Subject: Sleeve attachment for our bobbin winders

We sell bench winders to small transformer works. Their operators still cut PTFE sleeve by hand and thread it on the wire before every coil. We want a machine that does this beside the winder: it cuts a start piece and a finish piece, threads the wire through both, and holds the finish piece while the coil is wound. We expect to take 200 a year.

The first job is 0.6 mm wire, measured over its enamel, in sleeve of 0.8 mm bore and 1.2 mm outside. The two pieces together are up to 38 mm long. Later jobs go down to 0.35 mm wire in 0.9 mm sleeve, and these should need changed settings and small parts only. The wire should be dressed within 5 s. The winder then draws it at up to 3 N. Our tensioner takes back 150 mm of slack, with about 0.5 N.

The outlet must follow the winder's traverse over at least 85 mm. The traverse arm takes an M5 screw and should feel no more than 5 N of drag. Wire and sleeve come from the right and leave to the left.

The table has four M5 threads at 0/0, 75/47, 313/6 and 315/183 mm, to the right and back from the first. The free space there is 550 mm wide, 420 mm deep and 200 mm high. Another 350 by 350 mm is free behind it. One person sets the machine up, so please keep it under 12 kg in all. There is 230 V and shop air at 6 bar, through 6 mm tube.

When the operator presses stop, the blade must draw back and everything must let go of the wire.

We assume the usual small-machine builder: its own machining and assembly, with suppliers for castings, mouldings, printed parts, sheet metal, springs, electronics, heat treatment and coatings.

The designer's answer:

**What threading asks for**

1. **Alignment rules the design.** Wire of 0.6 in a bore of 0.8 has 0.1 mm of room all round. A guide needle of 0.7 bore lets the wire wander by 0.05, which leaves 0.05 for misalignment. Needles, jaws and cutter therefore stand on one plate, with shims and stop screws to bring them into line.

**Two lanes, one shuttle**

2. **Sleeve and wire get a lane each, 20 mm apart.** A small tower takes the cut pieces from the rear lane to the front one. Moving the feeds instead would shift two 225 g motors and bend both material paths in every cycle.

3. **The feed rollers are staggered.** Motors 42.3 wide, side by side and each in front of its lane, would force the lanes at least that far apart and double the tower's stroke. With 45 mm between them along the lanes, they pass each other.

4. **The whole mechanism follows the traverse.** A fixed machine would bend the wire round its outlet by up to half the traverse. A 260 x 120 x 10 carriage runs on four ball bush blocks and two 8 mm rods, with 99 mm of travel. At 20 N in the middle of the 176 mm span, a rod sags FL³/48EI = 0.05 mm. This does not disturb the threading, because both lanes ride on the carriage.

**Feeding without crushing or buckling**

5. **Wire nip.** Two silicone tyres grip the wire. A tension spring of 1.5 N/mm, drawn out by 6.5 mm, gives 9.7 N; the lever turns this into 9.7 x 42.5 / 27.5 = 15 N. The stepper gives 0.22 N m / 7.75 mm = 28 N at the rim, so the wire slips before the motor stalls. A bore 10 air cylinder opens the nip for winding: it needs about 22 N and has 39 N.

6. **Sleeve nip.** The driven roller is bare steel and the idler has a tyre. The spring gives about 8.7 N with sleeve in the nip, and 8.7 x 14 / 30 = 4 N on the sleeve. A hand screw adjusts it.

7. **Needles.** Stainless tubes, the sleeve's with a brass tip, start close to the rollers and end 0.25 mm from the blade. Each has a 60 degree cone at its entry. Needles for thinner sleeve are thinner by the same amount, so they lie lower in their holes and stay level with the sleeve in the jaws.

**Holding and cutting 38 mm of sleeve**

8. **Jaws, 40 long.** A vee in the upper jaw puts the sleeve on the lane's axis, and a 0.3 mm leaf presses it in from below. A screw sets the closed gap, so the clamp cylinder's 42 N goes into the screw and not into the sleeve. Upper jaw: 42CrMo4, tempered as sold, because a quench could crack it along the vee. Lower jaw: O1, hardened where it serves as counter-edge.

9. **Cutter.** The blade passes 0.05 mm from the lower jaw's edge. The sleeve's section is 0.63 mm²; at about 30 N/mm² it takes 19 N. The bore 16 cylinder pulls with 75 N, less up to 20 N for the spring that lifts the blade. The blade is a hook open to the front, so the threaded wire can leave.

10. **Transfer.** The tower rides on a miniature rail. A cylinder of 25 mm stroke pulls it with 33 N against a stop screw after 20 mm, so the screw sets the wire lane, not the cylinder's end. The nuts on the cylinder's rod set the sleeve lane. Left open, the blade would reach the operator's fingers with 75 N behind it, so a fixed guard of 1.5 mm sheet stands over the cutting edge's whole path. The gaps beside the tower are 8 mm at most and the cutting edge lies 25 mm in, where ISO 13857 asks for 20 mm. Wire and sleeve leave through a 10 mm hole. Two screws free the guard for setting the jaws, with the air shut off.

**Catching the wire and winding through the sleeve**

11. **End station.** The wire crosses about 85 mm of open air. Wire of 0.35 with its sleeve weighs 0.018 N/m and sags wL⁴/8EI = 1.4 mm. The anvil therefore begins with a ramp 3 mm deep. A finger with a round groove then leaves 1.1 mm for the 1.2 mm sleeve. That squeeze takes half of the 0.2 mm clearance, so the wire still runs.

12. **Parking the wire.** After the operator's cut at the outlet, the rollers draw the wire back 132 mm, to the middle of the 30 mm needle. A cut 15 mm off either way still leaves it guided. A felt wiper, set to 0.3 N, lets the tensioner take up the slack.

**Air, current and moving lines**

13. **Cylinders for short strokes, steppers for lengths.** Sleeve length changes with the job; the other moves have fixed ends. Five valves and the filter regulator stay on the base. Eight 4 mm tubes and the button lead cross to the carriage in a slack bundle, tied to a stay that keeps it above the rod.

14. **The controller stands behind, in its own earthed case.** It would not fit the table space beside the mechanism. The stop button cuts the drivers and four valves: blade and finger rise, jaws and nip open. The transfer valve is fed ahead of the button, so the tower stays in its lane, or finishes a stroke that has begun.

**Making 200 a year**

- Base, carriage, bar and arm: 6061, sawn, then drilled or milled. Base and carriage in steel would add 1,152 cm³ x 5.15 g/cm³ = 5.9 kg and break the mass limit.
- Head housing, tower body, rod supports and button bracket: 6061, milled. At this volume a casting would need a tool and still have to be machined at every seat.
- Levers, needle holder, guide block and anvil: C45, milled and nickel-plated.
- Rollers, tube posts and bushes: turned. Needles: cut from capillary tube.
- Blade, leaf, shims, sheet brackets and guard: laser-cut, so shapes need no tool; bends keep to one radius per piece. The guard's two flat sides are welded on, because a box so deep and narrow would foul the brake's punch.
- Controller case: 1 mm steel, laser-cut, bent and painted.
- Bought: motors, cylinders, valves, regulator, bearings, rail, supply, drivers, switches, connectors.

**Assembly and service**

1. Fit manifold, valves, regulator and junction block to the base.
2. Fit bush blocks, dowels and transfer cylinder to the carriage.
3. Build the tower on its slider and fix it, then the stop block.
4. Build the feed head complete and set it on its dowels.
5. Add end station, arm, wheel and bar.
6. Pass the rods through the bushes, fit the supports, screw them to the base, and tie the tubes.
7. Build and close the controller, then connect it.
8. Align needles and jaws with a gauge wire, using shims and stops.
9. Lower the blade guard over the tower and screw it to the carriage.

With the carriage at its rear stop, holes in the base let a key reach the screws that hold the stations from below.

**Check against the brief**

- Two pieces, 38 mm together: met, in 40 mm jaws.
- 0.35 mm wire in 0.9 mm sleeve: met by geometry (the upper jaw drops 0.36 mm of the 0.75 mm free over the leaf; the finger stays 0.3 mm off the land), with thinner needles and reset jaw and finger screws; threading to be tested.
- Dressed in 5 s: feeds and strokes add up to about 2 s, the timed steps to 4 s; valve delays to be tested.
- Sleeve held at 3 N wire pull: to be tested.
- Tensioner: 132 of 150 mm of slack, met; the felt's 0.3 N to be tested.
- Traverse 85 mm: met, 99 mm. Drag under 5 N: to be tested, with the tube bundle and motor cable fitted.
- Table threads: met, holes at 0/0, 75/47, 313/6 and 315/183 mm.
- M5 link: the carriage has its thread; the link to the traverse arm isn't in the model yet and must be drawn.
- Wire and sleeve from right to left: met, both lanes run that way.
- Space of 550 x 420 x 200 mm: met, about 480 x 375 x 173 mm with the tube bundle, without the loose supply tube and cables. Controller about 280 x 330 x 120 mm with its plugs and cable loops, met in 350 x 350 mm.
- Mass under 12 kg: about 10.25 kg with the 0.25 kg guard, estimated; to be weighed.
- Stop: met for blade, finger, jaws and nip; the felt keeps its light drag on the wire. That stays open: the buyer must allow the 0.3 N, or the felt needs a lifter.
- Supply of 230 V and 6 bar: met, with a 230 V inlet and a 6 mm tube fitting; the regulator brings the air down to 5 to 5.5 bar.

Still open: the steps are timed, without sensors, so a missed feed goes unnoticed; I must ask the buyer whether a sleeve sensor is needed. The tower does not return on a stop, which the brief does not ask for. The 0.05 mm alignment margin depends on careful setting; the tolerances must be added up against it before release.

Two weak spots stay, because the tower's tubes need the guard's back open. There the blade holder's foot closes a 7 mm gap to 2 mm, and can pinch a fingertip that is pressed into it. The transfer lug closes the 24 mm between it and the guard's left rear edge to 4 mm, with 33 N, and can pinch a finger there; the stop button does not free it. Both spots need a rear cover with a slot for the tubes, which isn't in the model yet.

design.py (build123d, millimetres) builds the pieces and their assembly, and ends with product, the parts list, where each made piece names the folder of its shop programs. Its other words: bodies: what moves as one, the first standing still; joins: how the copies of a body hold; joints: a tree, each at 0 in the pose drawn; stops: copies that meet at the end of a range; couples: gears, screws, belts and cables; followers: pushed along until they touch; springs: their two ends; cables: drawn only; order: each copy with the way it comes from, and how far; show: about six seconds of the product at work; beside: lies by the product; yearly: how many are made in a year; spec: the ratings, loads, sizes and flows of such a product; drives: what moves each axis; tools: tool points with their payload. Part 1 of 4:

FILE: design.py
"""Sleeve cutting and threading machine for a transformer coil winder.

Wire and PTFE sleeve run toward -x in two lanes. In the rear lane a start piece and a finish piece of sleeve, up to 38 in all, are fed
into the tower's shut jaws and cut; a leaf presses them into the upper jaw's vee. The tower carries them to the front lane, where the
rollers push the wire through them. The jaws open and go back. Both pieces ride on with the wire until the finger shuts on the finish
piece; the start piece goes out with the lead. The coil is wound through the held piece, which is then let go. The operator cuts the
wire at the outlet, and the rollers draw its end back to the middle of the needle while the winder's tensioner takes it up.
"""

import math

from build123d import *


UP, DOWN, LEFT, RIGHT, FRONT, BACK = (0, 0, 1), (0, 0, -1), (-1, 0, 0), (1, 0, 0), (0, -1, 0), (0, 1, 0)
ORIGIN = (0, 0, 0)
CUT = Mode.SUBTRACT


def square(centre, a, b=None):
    """The four corners of a hole pattern."""
    return [(centre[0] + i * a / 2, centre[1] + j * (b or a) / 2) for i in (-1, 1) for j in (-1, 1)]


def cos(angle):
    return math.cos(math.radians(angle))


def sin(angle):
    return math.sin(math.radians(angle))


def tan(angle):
    return math.tan(math.radians(angle))


# ---- Screws and holes (ISO 261, ISO 273, ISO 4762, ISO 4032)
PITCH = {2.5: 0.45, 3: 0.5, 4: 0.7, 5: 0.8}
CLEAR = {2.5: 2.9, 3: 3.4, 4: 4.5, 5: 5.5}
COUNTERBORE = {2.5: 5.5, 3: 6, 4: 8}
CAP_HEAD = {3: (5.5, 2.5), 4: (7, 3), 5: (8.5, 4)}  # diameter, key
PAN_HEAD = {2.5: (5, 2.1), 3: (5.6, 2.4), 4: (8, 3.1)}  # diameter, height
NUT = {3: (5.5, 2.4), 4: (7, 3.2), 5: (8, 4.7)}  # across flats, height
HEX_HEAD = {3: 2, 5: 3.5}  # height, ISO 4017
LEAD_IN, WASHER_T = 0.3, 0.8
DOWEL_D, DOWEL_L, DOWEL_IN = 3, 8, 4  # ISO 2338; each stands half in either piece
TIGHT, SNUG = -0.02, 0.03  # on a reamed hole: the pin is pressed in, or slides in
M5_STUD_L, M5_PORT_L = 3, 3.5  # air fittings and their ports
OVERTRAVEL = 5  # stroke that the transfer, clamp and slide cylinders have left at their stop screws

# ---- Base and carriage, from the base's front left lower corner
BASE_L, BASE_W, BASE_T = 420, 200, 10
BASE_HOLES = [(7, 6), (82, 53), (320, 12), (322, 189)]
ROD_X, ROD_Z, ROD_D, ROD_L = (45, 245), 25, 8, 194
SUPPORT_L, SUPPORT_W, SUPPORT_H, SUPPORT_FOOT, SUPPORT_BOSS, SUPPORT_PITCH = 50, 12, 21.5, 6, 20, 40
SUPPORTS = [(x, y) for y in (SUPPORT_W / 2, BASE_W - SUPPORT_W / 2) for x in ROD_X]
SUPPORT_SCREWS = [(x + k * SUPPORT_PITCH / 2, y) for x, y in SUPPORTS for k in (-1, 1)]
BUSH_W, BUSH_L, BUSH_H, BUSH_PATTERN = 34, 30, 11, (24, 18)  # SC8UU
BUSHES = [(x, y) for x in ROD_X for y in (123, 170)]
BUSH_SCREWS = [square(p, *BUSH_PATTERN)[k] for p in BUSHES for k in ((0, 3) if p[0] == ROD_X[0] else (0, 1))]  # the right ones lie under the head
TRAVEL = [SUPPORT_W + BUSH_L / 2 - BUSHES[0][1], BASE_W - SUPPORT_W - BUSH_L / 2 - BUSHES[1][1]]
CARRIAGE_L, CARRIAGE_W, CARRIAGE_T = 260, 120, 10
CARRIAGE = (17, 84, ROD_Z + BUSH_H)
TABLE = CARRIAGE[2] + CARRIAGE_T  # the carriage's top
SUNK = 4.5  # depth of an M4 counterbore
LINK_HOLE = (261, 119)  # M5, for the link from the winder's traverse
MOTOR_CLIP, CLIP_EYE, CLIP_T = (188, 196), (8, 0, 4.3), 2
STAY, STAY_W, STAY_L, STAY_T, STAY_SCREWS = (236, 184, TABLE), 11, 60, 2, [(0, 5), (0, 14)]  # carries the tubes over the right rod
STRAND, TIE_W, TIE_T, TIE_SPAN, TIE_Z = 4.8, 3.6, 1, (-9.2, 13.8), 36  # the bundle: pitch of its tubes; its ties, across it; height of its lower row
BUNDLE_TIE, STAY_TIE = (406, 282, TIE_Z), (STAY[0], 226, TIE_Z)
TUBE_D, TUBE_Y = 4, 90
TUBE_X = {"button": 62, "transfer": 169, "pinch front": 219, "pinch rear": 226}

# ---- The two lanes
WIRE_Y, LANE_PITCH, LANE_Z = 131, 20, 113
WIRE_D, SLEEVE_D = 0.6, 1.2  # the job that it is set up for: the wire over its enamel, in sleeve of 0.8 bore
START_PIECE, FINISH_PIECE, BARE_LEAD = 18, 17, 15
SLEEVE_Y = WIRE_Y + LANE_PITCH
NEEDLE_D, NEEDLE_BORE, NEEDLE_HOLE, NEEDLE_L = 2.5, SLEEVE_D + 0.1, 2.55, 74  # needles for a thinner sleeve are thinner by as much, and so lie level with it
MOUTH_D, BELL_D, MOUTH_ANGLE = 2.1, 1.3, 60  # the cone at each tube's entry, and at the wire needle's exit
TIP_D, TIP_SOCKET = 4, 6
WIRE_NEEDLE_L, WIRE_NEEDLE_BORE = 30, WIRE_D + 0.1
ENTRY_TUBE_L = 19
NIP_GAP = 6  # from a tube's mouth to the rollers' line of centres

# ---- Feed head, from the deck's front left corner
HEAD_L, HEAD_W, HEAD_H, DECK_T = 110, 83, 58, 8
HEAD = (145, 95, TABLE + HEAD_H)
HEAD_ROOM = (7, 100), (5, 75)
HEAD_SCREWS, HEAD_DOWELS = [(3.5, 18), (5, 78), (106.5, 51.5)], [(5, 5), (105, 78)]  # a key reaches the screws past the rods
WIRE_LANE, SLEEVE_LANE, LANE_H = WIRE_Y - HEAD[1], SLEEVE_Y - HEAD[1], LANE_Z - HEAD[2]
NEEDLE_H = LANE_H + (NEEDLE_HOLE - NEEDLE_D) / 2  # of the holes: a tube that is screwed down in them lies on the lane
TYRE_D, TYRE_BORE, TYRE_H, TYRE_SEAT = 15, 7, 9, 8
TYRE_SWELL = 0.25  # on its radius, once it is stretched on
TYRE_Z = LANE_H - TYRE_H / 2
WIRE_ROLLER, SLEEVE_ROLLER = (29, WIRE_LANE - (TYRE_D + WIRE_D) / 2 - TYRE_SWELL), (74, SLEEVE_LANE - (TYRE_D + SLEEVE_D) / 2)
WIRE_IDLER, SLEEVE_IDLER = [(x, y + TYRE_D) for x, y in (WIRE_ROLLER, SLEEVE_ROLLER)]
ROLLERS, IDLERS = [WIRE_ROLLER, SLEEVE_ROLLER], [WIRE_IDLER, SLEEVE_IDLER]
MOTOR_W, MOTOR_L, MOTOR_PATTERN, MOTOR_PILOT, SHAFT_D, SHAFT_L, SHAFT_FLAT = 42.3, 34, 31, 22, 5, 24, 2  # NEMA 17
MOTOR_SCREWS = [p for centre in ROLLERS for p in square(centre, MOTOR_PATTERN)]
MOTOR_SUNK = 5.5
MOTOR_SOCKET, PLUG_H = (0, MOTOR_W / 2 + 5, 4.5 - MOTOR_L), 3
COLLAR_D, COLLAR_Z, GRUB_Z, ROLLER_TOP, HUB_BORE = 12, -3, 1.9, TYRE_Z + TYRE_H + 1, SHAFT_D + 0.02
WIRE_PIVOT, SLEEVE_PIVOT = (56.5, 46.5), (104, 63.5)
PIVOTS = [WIRE_PIVOT, SLEEVE_PIVOT]
PIVOT_D, PIVOT_FLANGE, PIVOT_FLANGE_T = 7, 12, 2
LEVER_PLAY, LEVER_T, LEVER_HUB, LEVER_BOSS, LEVER_H, PADDLE_W, PADDLE_END = 0.05, 4, 10, 8, 11, 6, 9
PIVOT_L = LEVER_BOSS + 3 * LEVER_PLAY
SHIM_T, IDLER_W = 1, 4
IDLER_Z = LEVER_PLAY + LEVER_T + SHIM_T
POSTS = [(46.5, WIRE_LANE), (66, WIRE_LANE), (92, SLEEVE_LANE)]
POST_D, POST_H, SPIGOT_D, SPIGOT_L = 8, 13.5, 4, 6
GUIDE_SHIM = 0.5  # one under each needle, picked from 0.3 to 0.8 to bring it level with the jaws' vee
GUIDE_BLOCK, GUIDE_SCREW, THUMB_X = ((0, 20), (24, 42), (GUIDE_SHIM, 14)), (9, 29.5), 10
GUIDE_DOWELS, GUIDE_THROAT = [(3.5, 39), (14.5, 27)], 2  # the wire needle bottoms on the throat
HOLDER_L, HOLDER_Y, HOLDER_T, EAR_W = 45, (52, 60, 72), 9, 7
HOLDER_SCREWS = [(12, 66), (30, 66)]
HOLDER_DOWELS = [(3.5, 66), (40, 66)]
HOLDER_CLAMPS = [(EAR_W / 2, SLEEVE_LANE), (HOLDER_L - EAR_W / 2, SLEEVE_LANE)]
PINCH_LUG, PINCH_Y, PINCH_Z, PINCH_STROKE, PINCH_GAP = (68, 72), 15.5, 7.5, 5, 2
ANCHOR_LUG, SPRING_Y, PULL_SPRING = (97, 107), 4, (5, 0.7, 29)  # spring: outside, wire, fitted length with its hooks
PULL_X, ANCHOR_X = WIRE_PIVOT[0] - 1.5 - PULL_SPRING[1] / 2, 82  # one hook goes round the screw, the other through the anchor's eye
ADJUSTER_X, ADJUSTER_Z, ADJUSTER_LUG, ADJUSTER_D, ADJUSTER_T = 90, 7, (83.5, 107), 13, 4
HANDLE_HEEL = (-22, 14)  # from the pivot: the corner of the sleeve lever that stops on the adjuster's lug
PUSH_SPRING, PUSH_Y = (6, 0.7, 8), SLEEVE_PIVOT[1] + 1
PULL_FREE, PUSH_FREE = (22.5, 20), (9.5, 4)  # free length, active coils: 15 N in the wire nip and 4 N in the sleeve nip
PEN_D, PEN_BASE, PEN_NOSE, PEN_ROD, PEN_PORT = 12, 46, 8, 28, (9, 4.5)  # CJ2B10: nose M8 x 1, rod M4, ports M5

# ---- Bar, arm and wheel
BAR_L, BAR_W, BAR_T = 228, 28, 6
BAR = (242, WIRE_Y, HEAD[2])
BAR_TOP = BAR[2] + BAR_T
BAR_SCREWS = [(7.5, -8), (7.5, 8)]
BAR_SPARE_HOLES = square((133.5, 0), 75, 18)
FELT_X, FELT_L, FELT_T, FELT_PITCH, SHEET_T = 197, 24, 3, 18, 1.5  # a wiper, set to 0.3 N: the winder's tensioner draws the wire back through it
FELT_STUDS = [(FELT_X, -FELT_PITCH / 2), (FELT_X, FELT_PITCH / 2)]
FELT_TOP = BAR_T + 2 * FELT_T + SHEET_T
INLET_X, INLET_FOOT, INLET_H, EYELET_Z, EYELET_PITCH, EYELET_HOLE = 235, 17, 15, 9.5, 9, 4.2
INLET_SCREWS = [(224, -9.5), (224, 9.5)]
ARM_L, ARM_W, ARM_ANGLE, ARM_HEEL, ARM_POST_T = 176, 25, 20, 5, 10
ARM = (270, 170, HEAD[2])
ARM_SCREWS = [(0, -8), (0, 8)]
EYE_SCREW = (19, -8)  # along and across the arm
EYE_WIRE, EYE_LOOP, EYE_BEND, EYE_RUNS = 1, 2.6, 2, (9, 21, 58, 17)
WHEEL_ALONG, WHEEL_TILT, WHEEL_D, WHEEL_T, WHEEL_GAP = 132, 40, 68, 13, 3
WHEEL_POST = (ARM[0] + WHEEL_ALONG * cos(ARM_ANGLE), ARM[1] + WHEEL_ALONG * sin(ARM_ANGLE), BAR_TOP)
WHEEL_POST_W, WHEEL_POST_D, WHEEL_POST_H, WHEEL_SLOPE = 18, 20, 26, 14
WHEEL_POST_SCREWS = [(-5.5, 0), (5.5, 0)]
AXLE = (0, (WHEEL_SLOPE - WHEEL_POST_D) / 2, WHEEL_POST_H - WHEEL_SLOPE / 2 / tan(WHEEL_TILT))
AXLE_WAY = (0, -cos(WHEEL_TILT), sin(WHEEL_TILT))

# ---- Tower, from the sleeve's axis in the middle of the jaws
TOWER = (112, SLEEVE_Y, LANE_Z)
JAW_X, JAW_Y, JAW_TOP, JAW_SEAT, CAP_T = (-20, 20), (-5, 44), 13, -14, 10
COUNTER_Z, PARTING = -NEEDLE_BORE / 2 - 0.1, 0.3  # the lower jaw's top lies under the needle's bore; the upper jaw's face leaves room to shut on the thinnest sleeve
VEE_APEX, FUNNEL = SLEEVE_D / 2 / cos(45), 1.8  # the vee holds the sleeve on the lane's axis; depth of its mouth
PAD_T, PAD_X, PAD_RAIL, PAD_ROOT, PAD_BEVEL = 0.3, (-18, 18), 2.5, 10.5, 12  # the leaf gives 0.15 under the sleeve, with 1.2 N, and clears the wire
PAD_SCREWS, PAD_TAB, PAD_ARM, PAD_ROOM = [(-13.5, 13.5), (13.5, 13.5)], 5, 2, 0.4  # the arm at the mouth is as wide as its tab
GUIDE_POSTS, GUIDE_D, GUIDE_L = [(-11.5, 21), (11.5, 21)], 8, 33
LINER_D, LINER_BORE, LINER_L, LINER_FLANGE = 10, GUIDE_D + 0.07, 12.5, (12, 1.5)  # the bore closes by 0.02 when it is pressed in
JAW_SCREWS, JAW_SUNK = [(-16.5, 32), (-16.5, 40)], 3.5
GAP_SCREW, GAP_SCREW_L, LOCK_BAR = (0, 6.5), 30, (34, 9, 4)  # the screw sets the jaws to the sleeve's size; a thin nut on the bar locks it
CAP_HOLE, CAP_SIDE_HOLE = (0, 35), (5, 5)
STROKE, BODY_Z, BODY_FLOOR, BODY_PLAY, LEDGE_H, WINDOW_X, SILL_Z = 5, -54, 3, 0.3, 2, 8.5, -38
COMPACT = {16: (29, 20, 8, 4), 12: (25, 15.5, 6, 3)}  # CQSB, by bore: width, square of its screws, rod, rod's thread
COMPACT_L, COMPACT_ROD, COMPACT_SUNK, COMPACT_PORTS, SPACER_L = 17, 3.5, 3.5, (5, 7.5), 7  # length without stroke; ports from foot and from top
CUTTER, CUTTER_BORE = (-4, 12.5, BODY_Z + BODY_FLOOR), 16
CLAMP_STROKE = STROKE + OVERTRAVEL
CLAMP, CLAMP_BORE = (0, 40, PARTING - SPACER_L - OVERTRAVEL - COMPACT_ROD - COMPACT_L - CLAMP_STROKE), 12
CUTTER_SCREWS, CLAMP_SCREWS, CLAMP_SUNK = square(CUTTER, COMPACT[CUTTER_BORE][1]), square(CLAMP, COMPACT[CLAMP_BORE][1])[::3], 4.5
CUTTER_ROOM, CLAMP_ROOM = (COMPACT[bore][0] / 2 + BODY_PLAY for bore in (CUTTER_BORE, CLAMP_BORE))
BODY_FRONT, BODY_BACK = CUTTER[1] - CUTTER_ROOM, CLAMP[1] + CLAMP_ROOM
KNIFE_PINS, PIN_D, PIN_L, PIN_IN = [(16.5, 8), (16.5, 31)], 4, 40, 7  # they guide the knife and locate the lower jaw
KNIFE_FITS = (SNUG, 0.07)  # the rear bore only keeps the knife from turning
HOLDER_Z, BRIDGE_T, HOLDER_DROP = CUTTER[2] + COMPACT_L + COMPACT_ROD + 2 * STROKE, 4, 14.5
KNIFE_X, KNIFE_Y, BRIDGE_BACK = (-9, 13), (BODY_FRONT + 0.5, 41.5), 17.5  # left edges of bridge and leg
BLADE_X, BLADE_T, BLADE_BEVEL = JAW_X[1] + 0.05, 0.5, 20
BLADE_EDGE = [(-3, 3.5), (4, 1.5)]
BLADE_BACK = 16
BLADE_SCREWS = [(37.5, HOLDER_Z - z) for z in (0.5, 10)]  # behind the head, where a driver reaches them
GIB_SCREW, GIB_T, GIB_DROP, GIB_LIP = (15.5, HOLDER_Z - 4.5), 3, 10, (2, 5)
NEEDLE_X = TOWER[0] + BLADE_X + BLADE_T + 0.25  # where both needles end
TIP_L = HEAD[0] - NEEDLE_X  # the tip's shoulder seats on the needle holder
RAIL_Y, RAIL_L, RAIL_W, RAIL_PITCH, SLIDER_L, SLIDER_W, SLIDER_THREAD = 4, 75, 12, 25, 45.4, 27, 3.5  # MGN12H
SLIDER_WASHER_Z, SLIDER_WASHER_T = CUTTER[2] + COMPACT_L + STROKE - COMPACT_SUNK, 0.5  # the washers keep the screws off the floor of the slider's threads
RAIL_SCREWS = [(TOWER[0] + CUTTER[0], TOWER[1] + RAIL_Y + k * RAIL_PITCH) for k in (-1, 0, 1)]
RAIL_DOWELS, RAIL_DOWEL_IN = [(x + (RAIL_W + DOWEL_D) / 2, y) for x, y in RAIL_SCREWS[::2]], 5.5  # the rail lies against them
TRANSFER, TRANSFER_STROKE = (75, 159, 63), LANE_PITCH + OVERTRAVEL  # the shoulder of the cylinder's nose; the rod's nuts set the rear lane
LUG_T, LUG_SCREWS = 3, [(-16.5, -50.5), (-16.5, -43)]
LUG_Y = TOWER[1] + BODY_BACK
CRADLE_L, CRADLE_W, CRADLE_T, CRADLE_LUG, CRADLE_SCREWS = 70, 14, 7, 4, [(0, -49), (0, -14)]
STOP, STOP_SIZE, STOP_Z, STOP_SCREWS = (110, 103, TABLE), (22, 26, 31), 21, [(-5.5, 7), (5.5, 7)]
STOP_TIP, STOP_GRUB_Y = TOWER[1] + JAW_Y[0] - LANE_PITCH, 7
THROTTLE_L = 46
THROTTLES = [((115, 82, 77), RIGHT, (0, -cos(8), -sin(8))), ((76, 143, 81), BACK, UP)]  # middle, flow, knob; they hang in their tubes
THROTTLES += [((172, 244, TIE_Z), RIGHT, BACK)]  # behind the head: it meters the air into the cutter
GUARD, GUARD_SIZE, GUARD_FOOT, GUARD_LIP, GUARD_SCREWS = (84, 117, TABLE), (56, 63, 108.5), 13, 12, [(7, -7), (47, -7)]  # over the tower's whole path
GUARD_GATE, GUARD_NOTCH, GUARD_SLOT, GUARD_EXIT = ((14, 38), 32), ((10, 38), 52), 5, 10  # for the stop block, for the needles, and for the wire's way out

# ---- End station, from the foot of the plate's right face under the wire lane, leaning with the plate
STATION, LEAN, PLATE_T = (51, WIRE_Y, TABLE), 8, 12
PLATE_H, TOE_Y, TOE_H, PLATE_EDGE = 96, (-29.5, 72.5), 8, 1.5
PLATE_OUTLINE = [(TOE_Y[0], -4), (TOE_Y[1], -4), (TOE_Y[1], TOE_H, 2), (61, TOE_H, 4.2), (45, PLATE_H, 4), (25, PLATE_H, 4), (25, 56, 6), (-2, 62, 6), (-8, 70, 2),
                 (-20, 66, 2), (-16, TOE_H, 4.2), (TOE_Y[0], TOE_H, 2)]
TOE_SCREWS, TOP_SCREW = [(-PLATE_T / 2, y, TOE_H) for y in (-24, 67.5)], (-PLATE_T / 2, 37, PLATE_H)
TAIL_WIRE, TAIL_LOOP, TAIL_L = 0.5, 1.9, 7


def leaning(x, above_lane):
    """The station's z of the point at its x that lies so far above the lanes."""
    return (LANE_Z - TABLE + above_lane + x * sin(LEAN)) / cos(LEAN)


LAND, LAND_L = -SLEEVE_D / 2 - 0.2, 6  # the anvil's level land: a sleeve that hangs on the wire passes over it
GRIP = SLEEVE_D - 0.1  # the gap between the land and the crown of the finger's level groove: it holds the sleeve and passes the wire
GROOVE_D, GROOVE_DEPTH = 2.5, 0.5  # round and shallow: it gathers the sleeve, and shuts on the thinnest before the finger meets the land
ANVIL_L, ANVIL_Y, ANVIL_Z, ANVIL_SCREW, ANVIL_DOWEL = 22, (-2, 8), 46, (3, 50.5), (3, 57)
ANVIL_LEAD_IN = (7, 3)  # length, depth: it starts under the plate's top, and picks up the tip of a thin wire that sags
SHELF_L, SHELF_W, SHELF_Z = 24, 18, (20, 28)
SHELF_ARM, SHELF_DOWEL, FINGER_STOP = (12, 36), (24, sum(SHELF_Z) / 2), (-18.5, 31)  # the stop screw sets the grip
OUTLET_X, OUTLET_FOOT, OUTLET_H, OUTLET_T, OUTLET_BUSH, OUTLET_SCREWS = -44, 22, 45, 2.5, 6, [(-28, -5), (-28, 5)]
OUTLET_EYE = leaning(OUTLET_X, 0) - SHELF_Z[1]
SLIDE, SLIDE_SIZE, SLIDE_FOOT, SLIDE_SUNK = (-PLATE_T, 25, 43), (18, 20, 34), 4, 4
SLIDE_SCREWS, SLIDE_PORT, FINGER_SCREWS, FINGER_T = [(15.5, 10), (15.5, 30)], (-7, 20, 19), [(5.5, 18), (5.5, 27)], 3
FINGER_X = SLIDE[0] - SLIDE_SIZE[0]
FINGER_Z, FINGER_CROWN = (leaning(FINGER_X, LAND + h) + STROKE for h in (GRIP - GROOVE_DEPTH, GRIP))
BUTTON_BRACKET, BRACKET_W, BRACKET_FOOT, BRACKET_KNEE, BRACKET_WING, BRACKET_SCREW = (17, 84, TABLE), 17, 7, 29, 24, (14, 8.5)
BUTTON_WAY = (-cos(45), 0, sin(45))
BUTTON = (15 * cos(45), BRACKET_W / 2, BRACKET_KNEE + 15 * sin(45))

# ---- Air supply
MANIFOLD, MANIFOLD_SIZE, MANIFOLD_PORT_Z = (386, 104, BASE_T), (58, 120, 21), 12
MANIFOLD_SCREWS, EXHAUSTS = square((0, 0), 22, 110), [(-21, 8), (21, 8)]
VALVE_PITCH, VALVE_W, VALVE_H, VALVE_PORT, VALVE_SCREWS = 19, 18, 27, 7, [(-15, 5.5), (15, -5.5)]  # 4V110-M5
VALVES = [(MANIFOLD[0], MANIFOLD[1] + k * VALVE_PITCH, BASE_T + MANIFOLD_SIZE[2]) for k in range(-2, 3)]
PORTS = {f"{k + 1}{name}": (x + side * VALVE_PORT, y, z + VALVE_H) for k, (x, y, z) in enumerate(VALVES) for name, side in (("A", -1), ("B", 1))}
ELBOW_WAY, ELBOW_MOUTH = (cos(35), sin(35), 0), (11, 0, 4)
JUNCTION, JUNCTION_SIZE, JUNCTION_SCREWS, JUNCTION_GLAND = (398, 184, BASE_T), (26, 24, 12), [(-17, 0), (17, 0)], (6, 19, 6)
JUNCTION_SOCKETS = [(x, y) for y in (-5.5, 5.5) for x in (-7.5, 0, 7.5)]  # five valves and the start button
POST, POST_SIZE, POST_T, POST_BEND, POST_SCREWS = (396, 0, BASE_T), (46, 25, 143), 4, 6, [(-16, 16), (16, 16)]
HANGER_Z, HANGER_W, HANGER_H, HANGER_T, HANGER_SCREWS = 119, 56, 32, 2.5, [(-17, 23), (17, 23)]
HANGER_BEND = 4
REGULATOR, REGULATOR_W, NECK_D = (POST[0], -27, HANGER_Z - 24), 40, 34

# ---- Spares that lie on the base
SPARE_TYRES = [(123.5, 20), (149, 37.5), (161.5, 18), (177, 14.5), (192.5, 13)]
SPARE_NEEDLES = [((362, -12), 103), ((367, -12), 104), ((324, 146), 85)]  # tip, heading
HAIRPIN, HAIRPIN_TURN, HAIRPIN_W, HAIRPIN_L, HAIRPIN_WIRE = (342, 131), -4, 18, 108, 1.5

# ---- Controller, from its front left lower corner
CASE, CASE_TURN, CASE_L, CASE_W, CASE_H, CASE_T = (78.5, 356, 24), -2.5, 275, 246, 94, 1
CASE_LIP, CASE_FLANGE, OVERLAY_T = 3, 16, 0.3
FEET = square((CASE_L / 2, CASE_W / 2 + 10), 215, 150)
RIM_Z, RIM_W, EAR_Z, EAR_L = CASE_H - CASE_T - 0.2, 10, (19, 89), 16  # front and back are turned in at the top and at both sides
COVER_SCREWS = [(30, 10), (CASE_W - 30, 10), (10, 80), (CASE_W - 10, 80)]
LAMPS = [(36, 23.5 + 8.2 * k) for k in range(6)]
DISPLAY, WINDOW, WINDOW_T = (72.5, 57.5), (51, 22), 1
KEY_SIZE, KEY_ROWS = (12, 10), (56.5, 40, 23.5)
GREY_KEYS = [(x, z) for z in KEY_ROWS for x in (117, 133.5, 150)]
COLOUR_KEYS = [(170, z) for z in KEY_ROWS]
ARROWS, ARROW_R = [((72, 36), 90), ((72, 25), 270), ((57, 23.5), 180), ((87, 23.5), 0)], 6.5
BUTTONS = [(208.5, 30.5), (240.5, 30.5)]
PANEL_BOARD, PANEL_GAP = ((20, 188), (7, 81)), 10
PANEL_SCREWS = [(x, z) for x in (25, 104, 183) for z in (12, 76)]
MAIN_BOARD, MAIN_GAP, BOARD_T = ((20, 140), (35, 120)), 8, 1.6
MAIN_SCREWS = square((80, 77.5), 110, 75)
SUPPLY, SUPPLY_SIZE, SUPPLY_SCREWS = (80, 178), (129, 97, 30), [(-13.5, -16.5), (-13.5, 16.5)]  # LRS-100: screws may enter 3 at most
DRIVERS, DRIVER_SIZE, DRIVER_FLANGE, DRIVER_SCREWS = [(225, 80), (225, 174)], (55, 70, 21), (86, 2.5), [(0, -39.5), (0, 39.5)]  # DM422
MAINS, MAINS_CUTOUT, MAINS_PITCH = (45, 60), (48, 28), 40
SOCKETS = [(170, 55), (205, 55), (240, 55)]  # motors, valves, pedal: GX16
DSUB, DSUB_CUTOUT, DSUB_PITCH = (120, 55), (18, 10), 25  # DE-9
EARTHS, COVER_EARTH, EARTH_STUD = [(165, 225 - 18 * k) for k in range(3)], (205, 36), 4  # a stud for each wire, on bare metal: inlet, supply, cover
CLINCH_HOLE = 4.2


# ---- Features

HOLES = []  # the hole table of the piece that is being built


def across_x(x):
    return Plane.YZ.offset(x)


def across_y(y):
    """Sketch coordinates are x and z; the normal points to the front."""
    return Plane.XZ.offset(-y)


def across_z(z):
    return Plane.XY.offset(z)


def both(size):
    return -size / 2, size / 2


def on_z(points, z, origin=ORIGIN):
    return [(x - origin[0], y - origin[1], z) for x, y in points]


def on_y(points, y):
    return [(x, y, z) for x, z in points]


def on_x(points, x):
    return [(x, y, z) for y, z in points]


def shifted(points, by):
    return [(p[0] + by[0], p[1] + by[1]) for p in points]


def rectangle(xs, ys, r=0):
    return [(xs[0], ys[0], r), (xs[1], ys[0], r), (xs[1], ys[1], r), (xs[0], ys[1], r)]


def outline(plane, corners):
    """A sketch through corners (u, v) or (u, v, radius)."""
    with BuildSketch(plane, mode=Mode.PRIVATE) as sketch:
        Polygon(*[c[:2] for c in corners], align=None)
        for u, v, radius in (c for c in corners if len(c) > 2 and c[2]):
            fillet(sketch.vertices().sort_by_distance((u, v, 0))[0], radius)
    return sketch.sketch


def prism(plane, corners, length, mode=Mode.ADD):
    extrude(outline(plane, corners), length, dir=plane.z_dir, mode=mode)


def block(xs, ys, zs, r=0, mode=Mode.ADD):
    prism(across_z(zs[0]), rectangle(xs, ys, r), zs[1] - zs[0], mode)


def boss(at, way, d, length, mode=Mode.ADD):
    with BuildSketch(Plane(at, z_dir=way), mode=Mode.PRIVATE) as sketch:
        Circle(d / 2)
    extrude(sketch.sketch, length, mode=mode)


def hexagon(at, way, flats, length, mode=Mode.ADD):
    with BuildSketch(Plane(at, z_dir=way), mode=Mode.PRIVATE) as sketch:
        RegularPolygon(flats / 2, 6, major_radius=False)
    extrude(sketch.sketch, length, dir=way, mode=mode)


def turned(profile, at=ORIGIN, way=UP, mode=Mode.ADD):
    """Revolves (radius, height) corners about way."""
    side = Plane(at, z_dir=way).x_dir
    revolve(outline(Plane(at, x_dir=side, z_dir=side.cross(Vector(way))), profile), Axis(at, way), mode=mode)


def sink(kind, at, out, d, depth, point=False, mouth=0, **more):
    """One hole from the face at "at", which looks toward out."""
    HOLES.append(dict(kind=kind, at=tuple(at), out=tuple(out), d=d, depth=depth, blind=point, mouth=mouth, **more))
    top = [(d / 2, -mouth), (d / 2 + mouth, 0)] if mouth else [(d / 2, 0)]
    turned([(0, 0), (0, -depth - point * d / 2 / tan(59)), (d / 2, -depth), *top], at, out, CUT)


def drill(spots, out, d, depth, blind=False, mouth=0):
    for at in spots:
        sink("drill", at, out, d, depth, blind, mouth)


def ream(spots, out, d, depth):
    for at in spots:
        sink("ream", at, out, d, depth, mouth=LEAD_IN)


def pin_hole(spots, out, fit, depth=DOWEL_IN, d=DOWEL_D):
    """A blind reamed hole; the pin bottoms where the reamer stops."""
    pilot = d / 2 - 0.05
    for at in spots:
        sink("ream", at, out, d + fit, depth, mouth=LEAD_IN, bottomed=True)
        turned([(0, 0), (0, -depth - 1 - pilot / tan(59)), (pilot, -depth - 1), (pilot, 0)], at, out, CUT)


def tap(spots, out, size, depth, blind=True):
    """A thread at its major diameter; a blind one is drilled three pitches deeper."""
    for at in spots:
        sink("tap", at, out, round(size - PITCH[size], 2), depth + 3 * PITCH[size] * blind, blind, size=size, thread=depth)
        boss(at, -Vector(out), size, depth, CUT)


def counterbore(spots, out, size, sunk, depth):
    drill(spots, out, CLEAR[size], depth)
    for at in spots:
        sink("flat", at, out, COUNTERBORE[size], sunk)


def angle_section(foot, rise, t, r):
    """A bent angle with its outer corner at the origin; a negative foot points the other way."""
    side = math.copysign(t, foot)
    return [(0, 0, r + t), (foot, 0), (foot, t), (side, t, r), (side, rise), (0, rise)]


def slot(centre, length, width):
    """Corners of a slot along u."""
    return rectangle((centre[0] - length / 2, centre[0] + length / 2), (centre[1] - width / 2, centre[1] + width / 2), width / 2 - 0.25)


def window(centre, size, play=0, r=0.5):
    return rectangle(*[(c - s / 2 - play, c + s / 2 + play) for c, s in zip(centre, size)], r)


def triangle(centre, heading, radius):
    return [(centre[0] + radius * cos(heading + a), centre[1] + radius * sin(heading + a), 0.5) for a in (0, 120, 240)]


def make_ring(bore, outside, height):
    """Washers, shims, bushes, tubes and fitted springs."""
    with BuildPart() as p:
        boss(ORIGIN, UP, outside, height)
        boss(ORIGIN, UP, bore, height, CUT)
    return p.part


# ---- Made pieces: base and carriage

STATION_SCREWS = {  # M4 screws from under the carriage
    "head": shifted(HEAD_SCREWS, HEAD), "rail": RAIL_SCREWS, "cradle": shifted(CRADLE_SCREWS, TRANSFER),
    "stop": shifted(STOP_SCREWS, STOP), "arm": shifted(ARM_SCREWS, ARM)}
UNDER_SCREWS = [p for spots in STATION_SCREWS.values() for p in spots]


def make_base_plate():
    with BuildPart() as p:
        block((0, BASE_L), (0, BASE_W), (0, BASE_T))
        drill(on_z(BASE_HOLES, BASE_T), UP, 5.5, BASE_T, mouth=0.5)
        tap(on_z(SUPPORT_SCREWS + shifted(MANIFOLD_SCREWS, MANIFOLD) + shifted(POST_SCREWS, POST), BASE_T), UP, 4, BASE_T, blind=False)
        tap(on_z(shifted(JUNCTION_SCREWS, JUNCTION), BASE_T), UP, 3, BASE_T, blind=False)
        drill(on_z(shifted(UNDER_SCREWS, (0, TRAVEL[1])), BASE_T), UP, COUNTERBORE[4], BASE_T)  # key holes, with the carriage at its rear stop
    return p.part


def make_rod_support():
    foot, neck, centre = SUPPORT_L / 2, SUPPORT_BOSS / 2, ROD_Z - BASE_T
    with BuildPart() as p:
        half = [(foot, 0), (foot, SUPPORT_FOOT), (neck, SUPPORT_FOOT, 3.5), (neck, SUPPORT_H, 2)]
        prism(across_y(SUPPORT_W / 2), half + [(-c[0], *c[1:]) for c in reversed(half)], SUPPORT_W)
        ream([(0, SUPPORT_W / 2, centre)], BACK, ROD_D + 0.02, SUPPORT_W)
        drill(on_z([(x, 0) for x in both(SUPPORT_PITCH)], 0), DOWN, CLEAR[4], SUPPORT_FOOT)
        tap([(-neck, 0, centre)], LEFT, 4, neck - 3, blind=False)
    return p.part


def pin_profile(d, length, chamfer=0.5):
    return [(0, 0), (d / 2 - chamfer, 0), (d / 2, chamfer), (d / 2, length - chamfer), (d / 2 - chamfer, length), (0, length)]


def make_guide_rod():
    with BuildPart() as p:
        turned(pin_profile(ROD_D, ROD_L))
    return p.part


def make_carriage_plate():
    with BuildPart() as p:
        block((0, CARRIAGE_L), (0, CARRIAGE_W), (0, CARRIAGE_T))
        counterbore(on_z(BUSH_SCREWS, CARRIAGE_T, CARRIAGE), UP, 4, SUNK, CARRIAGE_T)
        counterbore(on_z(UNDER_SCREWS, 0, CARRIAGE), DOWN, 4, SUNK, CARRIAGE_T)
        drill(on_z([(x, TUBE_Y) for x in TUBE_X.values()], CARRIAGE_T, CARRIAGE), UP, 5, CARRIAGE_T, mouth=LEAD_IN)
        drill(on_z(SUPPORT_SCREWS[4:], CARRIAGE_T, CARRIAGE), UP, COUNTERBORE[4], CARRIAGE_T, mouth=LEAD_IN)  # key holes
        tap(on_z(shifted([BRACKET_SCREW], BUTTON_BRACKET), CARRIAGE_T, CARRIAGE), UP, 4, CARRIAGE_T, blind=False)
        tap(on_z([LINK_HOLE], CARRIAGE_T, CARRIAGE), UP, 5, CARRIAGE_T, blind=False)
        tap(on_z([MOTOR_CLIP, *shifted(STAY_SCREWS, STAY), *shifted(GUARD_SCREWS, GUARD)], CARRIAGE_T, CARRIAGE), UP, 3, CARRIAGE_T, blind=False)
        pin_hole(on_z(shifted(HEAD_DOWELS, HEAD), CARRIAGE_T, CARRIAGE), UP, TIGHT)
        pin_hole(on_z(RAIL_DOWELS, CARRIAGE_T, CARRIAGE), UP, TIGHT, RAIL_DOWEL_IN)
        for x, y, _ in TOE_SCREWS:
            tap(on_z(shifted([(x * cos(LEAN), y)], STATION), CARRIAGE_T - x * sin(LEAN), CARRIAGE), (sin(LEAN), 0, cos(LEAN)), 4, CARRIAGE_T + 2, blind=False)
    return p.part


def make_tube_stay():
    with BuildPart() as p:
        block(both(STAY_W), (0, STAY_L), (0, STAY_T), 2)
        drill(on_z(STAY_SCREWS, STAY_T), UP, CLEAR[3], STAY_T)
        for y, side in zip(TIE_SPAN, (-1, 1)):
            prism(across_z(0), window((0, STAY_TIE[1] - STAY[1] + y + side * TIE_T / 2), (TIE_W, TIE_T), 0.6), STAY_T, CUT)
    return p.part


# ---- Made pieces: feed head

def make_head_housing():
    notch_x = WIRE_ROLLER[0] + MOTOR_PATTERN / 2
    with BuildPart() as p:
        block((0, HEAD_L), (0, HEAD_W), (-HEAD_H, 0), 3)
        block(*HEAD_ROOM, (-HEAD_H, -DECK_T), 8, CUT)
        block((42, 60), (HEAD_ROOM[1][1], HEAD_W), (-HEAD_H, 12 - HEAD_H), mode=CUT)  # way for the motor leads
        block(PINCH_LUG, (PINCH_Y - 6.5, PINCH_Y + 6.5), (0, POST_H))
        block(ANCHOR_LUG, (0, 8), (0, POST_H))
        block(ADJUSTER_LUG, (HEAD_W - 6, HEAD_W), (0, ADJUSTER_Z + 4))
        prism(across_z(-2.5), [(notch_x - 5, -1), (notch_x + 5, -1), (notch_x + 5, 18, 4.5), (notch_x - 5, 18, 4.5)], 2.5, CUT)
        for centre in on_z(ROLLERS, 0):
            boss(centre, DOWN, MOTOR_PILOT + 0.2, DECK_T, CUT)
        counterbore(on_z(MOTOR_SCREWS, 0), UP, 3, MOTOR_SUNK, DECK_T)
        ream(on_z(POSTS, 0), UP, SPIGOT_D, DECK_T)
        tap(on_z([WIRE_PIVOT, GUIDE_SCREW, *HOLDER_SCREWS], 0), UP, 4, DECK_T, blind=False)
        tap(on_z([SLEEVE_PIVOT], 0) + on_z(shifted(BAR_SCREWS, BAR), 0, HEAD), UP, 4, 8)
        tap(on_z(HEAD_SCREWS, -HEAD_H), DOWN, 4, 8)
        pin_hole(on_z(HEAD_DOWELS, -HEAD_H), DOWN, SNUG, DOWEL_IN + 0.5)
        pin_hole(on_z(GUIDE_DOWELS + HOLDER_DOWELS, 0), UP, TIGHT)
        drill([(PINCH_LUG[1], PINCH_Y, PINCH_Z)], RIGHT, PEN_NOSE + 0.1, PINCH_LUG[1] - PINCH_LUG[0])
        drill([(ANCHOR_LUG[1], SPRING_Y, PINCH_Z)], RIGHT, CLEAR[3], ANCHOR_LUG[1] - ANCHOR_LUG[0])
        tap([(ADJUSTER_X, HEAD_W, ADJUSTER_Z)], BACK, 4, 6, blind=False)
    return p.part


HUB_PROFILE = [(0, COLLAR_Z), (COLLAR_D / 2, COLLAR_Z), (COLLAR_D / 2, TYRE_Z), (TYRE_SEAT / 2, TYRE_Z), (TYRE_SEAT / 2, TYRE_Z + TYRE_H),
               (5.25, TYRE_Z + TYRE_H), (5.25, ROLLER_TOP - 0.5), (4.75, ROLLER_TOP), (0, ROLLER_TOP)]
ROLLER_PROFILE = [(0, COLLAR_Z), (COLLAR_D / 2 - LEAD_IN, COLLAR_Z), (COLLAR_D / 2, COLLAR_Z + LEAD_IN), (COLLAR_D / 2, TYRE_Z), (TYRE_D / 2, TYRE_Z),
                  (TYRE_D / 2, TYRE_Z + TYRE_H), (0, TYRE_Z + TYRE_H)]
SHAFT_BORE = [(0, 0), (HUB_BORE / 2 + LEAD_IN, 0), (HUB_BORE / 2, LEAD_IN), (HUB_BORE / 2, SHAFT_L), (0, SHAFT_L)]


def make_roller_hub():
    with BuildPart() as p:
        turned(HUB_PROFILE)
        turned(SHAFT_BORE, (0, 0, COLLAR_Z), UP, CUT)
        tap([(0, -COLLAR_D / 2, GRUB_Z)], FRONT, 3, 4.2, blind=False)
    return p.part


def make_sleeve_roller():
    with BuildPart() as p:
        turned(ROLLER_PROFILE)
        turned(SHAFT_BORE, (0, 0, COLLAR_Z), UP, CUT)
        tap([(0, -COLLAR_D / 2, GRUB_Z)], FRONT, 3, 4.2, blind=False)
    return p.part


def make_tyre():
    return make_ring(TYRE_BORE, TYRE_D, TYRE_H)


def make_wire_lever():
    """Bell crank: the idler on one arm, the cylinder and the spring on the other."""
    x, y, _ = on_z([WIRE_IDLER], 0, WIRE_PIVOT)[0]
    end, side = PADDLE_END - WIRE_PIVOT[1], PADDLE_W / 2
    with BuildPart() as p:
        prism(across_z(0), [(-side, end), (side, end), (side, -7, 3.5), (6, -4, 3), (6, 6, 5.5), (-3.5, 6, 3), (-7, 2.5, 3.5), (x - 4, y + 4, 3.5), (x - 4, y - 4, 3.5), (-side, -4.5, 3.5)], LEVER_T)
        boss(ORIGIN, UP, LEVER_HUB, LEVER_BOSS)
        block((-side, side), (end, -17), (0, LEVER_H))
        ream([(0, 0, LEVER_BOSS)], UP, PIVOT_D, LEVER_BOSS)
        tap([(x, y, LEVER_T)], UP, 3, LEVER_T, blind=False)
        tap([(0, end, PINCH_Z - LEVER_PLAY)], FRONT, 3, 6)
    return p.part


def make_sleeve_lever():
    """The long handle opens the sleeve nip for loading."""
    idler, pad = SLEEVE_IDLER[0] - SLEEVE_PIVOT[0], ADJUSTER_X - SLEEVE_PIVOT[0]
    handle = [HANDLE_HEEL, (-106, 23, 1), (-106, 13.5, 1), (-56, 8.5)]
    with BuildPart() as p:
        prism(across_z(0), [(5.5, -5.5, 5), (5.5, 5.5, 5), (-4, 5.5, 3), (-7, 2.5, 3.5), (-22, 2.5, 3.5), *handle[:3], (*handle[3], 3.5), (-56, 0, 1),
                            (idler - 4, -4.5, 4), (idler + 4, -4.5, 4), (-20, -3, 4), (-6.5, -3, 3.5), (-4, -5.5, 3)], LEVER_T)
        prism(across_z(0), [*handle, (-22, 8.5)], LEVER_BOSS)
        boss(ORIGIN, UP, LEVER_HUB, LEVER_BOSS)
        block((pad - 4.5, pad + 4.5), (-3, 2.5), (0, LEVER_H + 0.5))
        ream([(0, 0, LEVER_BOSS)], UP, PIVOT_D, LEVER_BOSS)
        tap(on_z([SLEEVE_IDLER], LEVER_T, SLEEVE_PIVOT), UP, 3, LEVER_T, blind=False)
        drill([(pad, 2.5, ADJUSTER_Z - LEVER_PLAY)], BACK, 6.1, 1.5, blind=True)  # spring seat
    return p.part


BUSH_PROFILE = [(0, 0), (PIVOT_D / 2 - 0.02 - LEAD_IN, 0), (PIVOT_D / 2 - 0.02, LEAD_IN), (PIVOT_D / 2 - 0.02, PIVOT_L), (PIVOT_FLANGE / 2, PIVOT_L),
                (PIVOT_FLANGE / 2, PIVOT_L + PIVOT_FLANGE_T), (0, PIVOT_L + PIVOT_FLANGE_T)]
BUSH_BORE = 4.1


def make_pivot_bush():
    with BuildPart() as p:
        turned(BUSH_PROFILE)
        boss(ORIGIN, UP, BUSH_BORE, PIVOT_L + PIVOT_FLANGE_T, CUT)
    return p.part


POST_PROFILE = [(0, -SPIGOT_L), (SPIGOT_D / 2 - LEAD_IN, -SPIGOT_L), (SPIGOT_D / 2 - 0.02, 0.6 - SPIGOT_L), (SPIGOT_D / 2 - 0.02, 0), (POST_D / 2, 0),
                (POST_D / 2, POST_H), (0, POST_H)]


def make_tube_post():
    """Set in retaining compound; its tube turns it into line before that cures."""
    with BuildPart() as p:
        turned(POST_PROFILE)
        drill([(POST_D / 2, 0, NEEDLE_H)], RIGHT, NEEDLE_HOLE, POST_D, mouth=0.5)
        tap([(0, 0, POST_H)], UP, 3, POST_H - LANE_H)
    return p.part


def make_guide_block():
    (left, right), top, socket = GUIDE_BLOCK[0], GUIDE_BLOCK[2][1], WIRE_NEEDLE_L - TIP_L
    with BuildPart() as p:
        block(*GUIDE_BLOCK, 0.5)
        counterbore(on_z([GUIDE_SCREW], top), UP, 4, SUNK, top - GUIDE_SHIM)
        drill([(left, WIRE_LANE, NEEDLE_H)], LEFT, NEEDLE_HOLE, socket, blind=True, mouth=LEAD_IN)
        drill([(right, WIRE_LANE, NEEDLE_H)], RIGHT, GUIDE_THROAT, right - socket, mouth=0.8)
        tap([(THUMB_X, WIRE_LANE, top)], UP, 3, top - LANE_H)
        pin_hole(on_z(GUIDE_DOWELS, GUIDE_SHIM), DOWN, SNUG)
    return p.part


def make_shim(corners, screws, dowels):
    with BuildPart() as p:
        prism(across_z(0), corners, GUIDE_SHIM)
        drill(on_z(screws, GUIDE_SHIM), UP, CLEAR[4], GUIDE_SHIM)
        drill(on_z(dowels, GUIDE_SHIM), UP, CLEAR[3], GUIDE_SHIM)
    return p.part


def make_guide_shim():
    return make_shim(rectangle(*GUIDE_BLOCK[:2], 0.5), [GUIDE_SCREW], GUIDE_DOWELS)


def holder_plan():
    front, waist, back = HOLDER_Y
    return [(0, front), (EAR_W, front), (EAR_W, waist, 2.7), (HOLDER_L - EAR_W, waist, 2.7), (HOLDER_L - EAR_W, front), (HOLDER_L, front), (HOLDER_L, back, 1), (0, back, 1)]


def make_holder_shim():
    return make_shim(holder_plan(), HOLDER_SCREWS, HOLDER_DOWELS)


def make_needle_holder():
    front = HOLDER_Y[0]
    with BuildPart() as p:
        prism(across_z(GUIDE_SHIM), holder_plan(), HOLDER_T - GUIDE_SHIM)
        for x in (0, HOLDER_L - EAR_W):
            block((x, x + EAR_W), (front, 2 * SLEEVE_LANE - front), (GUIDE_SHIM, POST_H))
        counterbore(on_z(HOLDER_SCREWS, HOLDER_T), UP, 4, SUNK, HOLDER_T - GUIDE_SHIM)
        drill([(0, SLEEVE_LANE, NEEDLE_H)], LEFT, NEEDLE_HOLE, EAR_W, mouth=LEAD_IN)
        drill([(HOLDER_L, SLEEVE_LANE, NEEDLE_H)], RIGHT, NEEDLE_HOLE, EAR_W, mouth=LEAD_IN)
        tap(on_z(HOLDER_CLAMPS, POST_H), UP, 3, POST_H - LANE_H)
        pin_hole(on_z(HOLDER_DOWELS, GUIDE_SHIM), DOWN, SNUG)
    return p.part


def make_coned_tube(bore, length, bell=0):
    """Wire or sleeve enters at its top."""
    with BuildPart() as p:
        boss(ORIGIN, UP, NEEDLE_D, length)
        boss(ORIGIN, UP, bore, length, CUT)
        for z, way, d in ((length, DOWN, MOUTH_D), (0, UP, bell)):
            if d:
                turned([(0, 0), (d / 2, 0), (0, d / 2 / tan(MOUTH_ANGLE / 2))], (0, 0, z), way, CUT)
    return p.part


def make_needle_tube():
    return make_coned_tube(NEEDLE_BORE, NEEDLE_L)


def make_entry_tube():
    return make_coned_tube(NEEDLE_BORE, ENTRY_TUBE_L)


def make_wire_needle():
    return make_coned_tube(WIRE_NEEDLE_BORE, WIRE_NEEDLE_L, BELL_D)


TIP_PROFILE = [(0, 0), (1.1, 0), (TIP_D / 2, 3), (TIP_D / 2, TIP_L), (0, TIP_L)]


def make_needle_tip():
    with BuildPart() as p:
        turned(TIP_PROFILE)
        boss(ORIGIN, UP, NEEDLE_BORE, TIP_L, CUT)
        drill([(0, 0, TIP_L)], UP, NEEDLE_HOLE, TIP_SOCKET, blind=True)
    return p.part


ADJUSTER_PROFILE = [(0, 0), (ADJUSTER_D / 2, 0), (ADJUSTER_D / 2, ADJUSTER_T), (1.5, ADJUSTER_T), (1.5, ADJUSTER_T + 1.6), (2, ADJUSTER_T + 1.6),
                    (2, ADJUSTER_T + 7.5), (1.5, ADJUSTER_T + 8), (0, ADJUSTER_T + 8)]


def make_adjuster():
    with BuildPart() as p:
        turned(ADJUSTER_PROFILE)
    return p.part


def make_spring(size):
    outside, wire, length = size
    return make_ring(outside - 2 * wire, outside, length)


def make_pull_spring():
    return make_spring(PULL_SPRING)


def make_push_spring():
    return make_spring(PUSH_SPRING)


# ---- Made pieces: bar, arm and wheel

def make_guide_bar():
    with BuildPart() as p:
        block((0, BAR_L), both(BAR_W), (0, BAR_T))
        prism(across_z(BAR_T - 1), [(-1, -3.5), (36, -3.5, 3.2), (36, 3.5, 3.2), (-1, 3.5)], 1, CUT)
        drill(on_z(BAR_SCREWS, BAR_T), UP, CLEAR[4], BAR_T)
        tap(on_z(BAR_SPARE_HOLES + INLET_SCREWS, BAR_T), UP, 3, BAR_T, blind=False)
        tap(on_z(FELT_STUDS, BAR_T), UP, 4, BAR_T, blind=False)
    return p.part


def make_pad(length, thickness):
    with BuildPart() as p:
        block(both(length), both(BAR_W), (0, thickness), 1.5)
        drill([(0, y, thickness) for y in both(FELT_PITCH)], UP, CLEAR[4], thickness)
    return p.part


def make_felt():
    return make_pad(FELT_L, FELT_T)


def make_felt_plate():
    return make_pad(FELT_L - 4, SHEET_T)


def make_inlet_bracket():
    with BuildPart() as p:
        prism(across_y(BAR_W / 2), angle_section(-INLET_FOOT, INLET_H, SHEET_T, SHEET_T), BAR_W)
        prism(across_x(-INLET_FOOT), [(-BAR_W / 2, 0), (BAR_W / 2, 0), (BAR_W / 2, INLET_H, 3), (-BAR_W / 2, INLET_H, 3)], INLET_FOOT, Mode.INTERSECT)
        drill(on_z(INLET_SCREWS, SHEET_T, (INLET_X, 0)), UP, CLEAR[3], SHEET_T)
        drill([(0, k * EYELET_PITCH, EYELET_Z) for k in (-1, 0, 1)], RIGHT, EYELET_HOLE, SHEET_T)
    return p.part

def make_arm_post():
    with BuildPart() as p:
        block(both(ARM_POST_T), both(ARM_W), (0, HEAD_H))
        tap(on_z(ARM_SCREWS, HEAD_H), UP, 4, 8)
        tap(on_z(ARM_SCREWS, 0), DOWN, 4, 8)
    return p.part


def along_arm(points):
    return [(x * cos(ARM_ANGLE) + y * sin(ARM_ANGLE), y * cos(ARM_ANGLE) - x * sin(ARM_ANGLE)) for x, y in points]


def make_wheel_arm():
    mitre = ARM_W / 2 * tan(ARM_ANGLE)
    with BuildPart() as p:
        prism(across_z(0), [(-ARM_HEEL - mitre, -ARM_W / 2), (ARM_L, -ARM_W / 2), (ARM_L, ARM_W / 2), (mitre - ARM_HEEL, ARM_W / 2)], BAR_T)
        drill(on_z(along_arm(ARM_SCREWS), BAR_T), UP, CLEAR[4], BAR_T)
        drill(on_z(shifted(along_arm(WHEEL_POST_SCREWS), (WHEEL_ALONG, 0)), BAR_T), UP, CLEAR[3], BAR_T)
        tap(on_z([EYE_SCREW], BAR_T), UP, 3, BAR_T, blind=False)
    return p.part


def make_wheel_post():
    front, back = both(WHEEL_POST_D)
    with BuildPart() as p:
        prism(across_x(-WHEEL_POST_W / 2), [(front, 0), (back, 0), (back, WHEEL_POST_H, 1), (front + WHEEL_SLOPE, WHEEL_POST_H),
                                            (front, WHEEL_POST_H - WHEEL_SLOPE / tan(WHEEL_TILT))], WHEEL_POST_W)
        tap([AXLE], AXLE_WAY, 5, 9.5)
        tap(on_z(WHEEL_POST_SCREWS, 0), DOWN, 3, 7)
    return p.part


WHEEL_SEAT, WHEEL_SEAT_L, WHEEL_BORE, WHEEL_EDGE, WHEEL_GROOVE = 15.92, 5, 10, 0.5, (4, 5)  # press seat for a 625 bearing; groove: width, depth
WHEEL_LIP, WHEEL_LIP_L = 15.6, 1  # the bearing is pressed in past this ring
BEARING_Z = WHEEL_GAP + WHEEL_LIP_L
SEAT_PROFILE = [(WHEEL_LIP / 2 + LEAD_IN, 0), (WHEEL_LIP / 2, LEAD_IN), (WHEEL_LIP / 2, WHEEL_LIP_L / 2), (WHEEL_SEAT / 2, WHEEL_LIP_L),
                (WHEEL_SEAT / 2, WHEEL_LIP_L + WHEEL_SEAT_L), (WHEEL_BORE / 2, WHEEL_LIP_L + WHEEL_SEAT_L)]


def make_wheel():
    rim, edge, (width, depth) = WHEEL_D / 2, WHEEL_EDGE, WHEEL_GROOVE
    low, high = (WHEEL_T - width) / 2, (WHEEL_T + width) / 2
    with BuildPart() as p:
        turned([(rim - edge, 0), (rim, edge), (rim, low), (rim - depth, low), (rim - depth, high), (rim, high), (rim, WHEEL_T - edge),
                (rim - edge, WHEEL_T), (WHEEL_BORE / 2, WHEEL_T), *reversed(SEAT_PROFILE)])
    return p.part


EYE_BENDS = [("FEED", 3), ("BEND", 180, EYE_LOOP), ("FEED", EYE_RUNS[0] - EYE_BEND), ("TURN", 90), ("BEND", 90, EYE_BEND), ("FEED", EYE_RUNS[1] - 2 * EYE_BEND),
             ("TURN", 180), ("BEND", 90, EYE_BEND), ("FEED", EYE_RUNS[2] - 2 * EYE_BEND), ("TURN", 180), ("BEND", 90, EYE_BEND), ("FEED", EYE_RUNS[3]),
             ("TURN", -90), ("BEND", 190, EYE_LOOP), ("FEED", 5)]
EYE_START = (EYE_BENDS[0][1], EYE_LOOP, EYE_WIRE / 2), LEFT, FRONT
HAIRPIN_BENDS = [("FEED", HAIRPIN_L), ("BEND", 180, HAIRPIN_W / 2), ("FEED", HAIRPIN_L)]
HAIRPIN_START = (-HAIRPIN_W / 2, HAIRPIN_L, HAIRPIN_WIRE / 2), FRONT, RIGHT


def make_bent_wire(d, start, moves):
    at, heading, toward = map(Vector, start)
    with BuildPart() as p:
        with BuildSketch(Plane(at, z_dir=heading)):
            Circle(d / 2)
        with BuildLine():
            for word, amount, *radius in moves:
                if word == "FEED":
                    at = Line(at, at + heading * amount) @ 1
                elif word == "TURN":
                    toward = toward * cos(amount) + heading.cross(toward) * sin(amount)
                else:
                    at = ThreePointArc(*[at + (heading * sin(a) + toward * (1 - cos(a))) * radius[0] for a in (0, amount / 2, amount)]) @ 1
                    heading, toward = heading * cos(amount) + toward * sin(amount), toward * cos(amount) - heading * sin(amount)
        sweep()
    return p.part


def make_wire_eye():
    return make_bent_wire(EYE_WIRE, EYE_START, EYE_BENDS)


def make_hairpin():
    return make_bent_wire(HAIRPIN_WIRE, HAIRPIN_START, HAIRPIN_BENDS)


def make_hairpin_rung():
    with BuildPart() as p:
        boss(ORIGIN, UP, HAIRPIN_WIRE, HAIRPIN_W - HAIRPIN_WIRE)
    return p.part


# ---- Made pieces: tower

def make_tower_body():
    """The cutter cylinder's screws hold it on the slider, against a ledge; the clamp cylinder stands on the step behind"""
    (left, right), front, step = JAW_X, JAW_Y[0], CLAMP[2]
    room_right, room_back = CUTTER[0] + CUTTER_ROOM, CUTTER[1] + CUTTER_ROOM
    with BuildPart() as p:
        block(JAW_X, (front, BODY_BACK), (BODY_Z, step))
        block((CUTTER[0] + SLIDER_W / 2, right), (front, CUTTER[1] + SLIDER_L / 2), (BODY_Z - LEDGE_H, BODY_Z))
        block(JAW_X, (front, BODY_FRONT), (step, SILL_Z))
        block((left, WINDOW_X), (front, BODY_FRONT), (SILL_Z, JAW_SEAT))
        block((left, -CLAMP_ROOM), (room_back, BODY_BACK), (step, JAW_SEAT))
        prism(across_z(CUTTER[2]), [(left, BODY_FRONT), (room_right, BODY_FRONT, 4.2), (room_right, room_back, 4.2), (left, room_back)], step - CUTTER[2], CUT)
        drill(on_z(CUTTER_SCREWS, BODY_Z), DOWN, CLEAR[3], BODY_FLOOR)
        tap(on_z(CLAMP_SCREWS, BODY_Z), DOWN, 3, step - BODY_Z, blind=False)
        pin_hole(on_z(KNIFE_PINS, step), UP, TIGHT, PIN_IN, PIN_D)
        tap(on_z(JAW_SCREWS, JAW_SEAT), UP, 3, 7.5)
        tap(on_y(LUG_SCREWS, BODY_BACK), BACK, 3, 6)
    return p.part


def make_lower_jaw():
    """Its top right edge is the blade's counter-edge."""
    (left, _), (front, back), height = JAW_X, JAW_Y, COUNTER_Z - JAW_SEAT
    land, island, rail = PAD_X[1] + 0.6, PAD_SCREWS[1][0] - PAD_TAB, PAD_RAIL + 1
    rebate = JAW_SCREWS[0][0] + 4, JAW_SCREWS[0][1] - 4
    with BuildPart() as p:
        block(JAW_X, JAW_Y, (JAW_SEAT, COUNTER_Z), 1.5)
        prism(across_z(COUNTER_Z), [(left, front), (land, front), (land, PAD_ROOT, 2.2), (island, PAD_ROOT, 2.2), (island, rail, 1), (-island, rail, 1),
                                    (-island, PAD_ROOT, 2.2), (left, PAD_ROOT)], -PAD_ROOM, CUT)  # room for the leaf to give
        prism(across_z(COUNTER_Z), [(left, rebate[1]), (*rebate, 3.2), (rebate[0], back), (left, back)], -JAW_SUNK, CUT)
        block(both(8), (CLAMP[1] - 4, back + 4), (JAW_SEAT, COUNTER_Z), 3.2, CUT)  # way for the clamp's rod
        ream(on_z(GUIDE_POSTS, COUNTER_Z), UP, LINER_D, height)
        for at, depth in zip(on_z(KNIFE_PINS, JAW_SEAT), (height - PAD_ROOM, height)):
            ream([at], DOWN, PIN_D + SNUG, depth)
        drill(on_z(JAW_SCREWS, JAW_SEAT), DOWN, CLEAR[3], height - JAW_SUNK)
        tap(on_z(PAD_SCREWS, COUNTER_Z), UP, 2.5, 4.5)
    return p.part
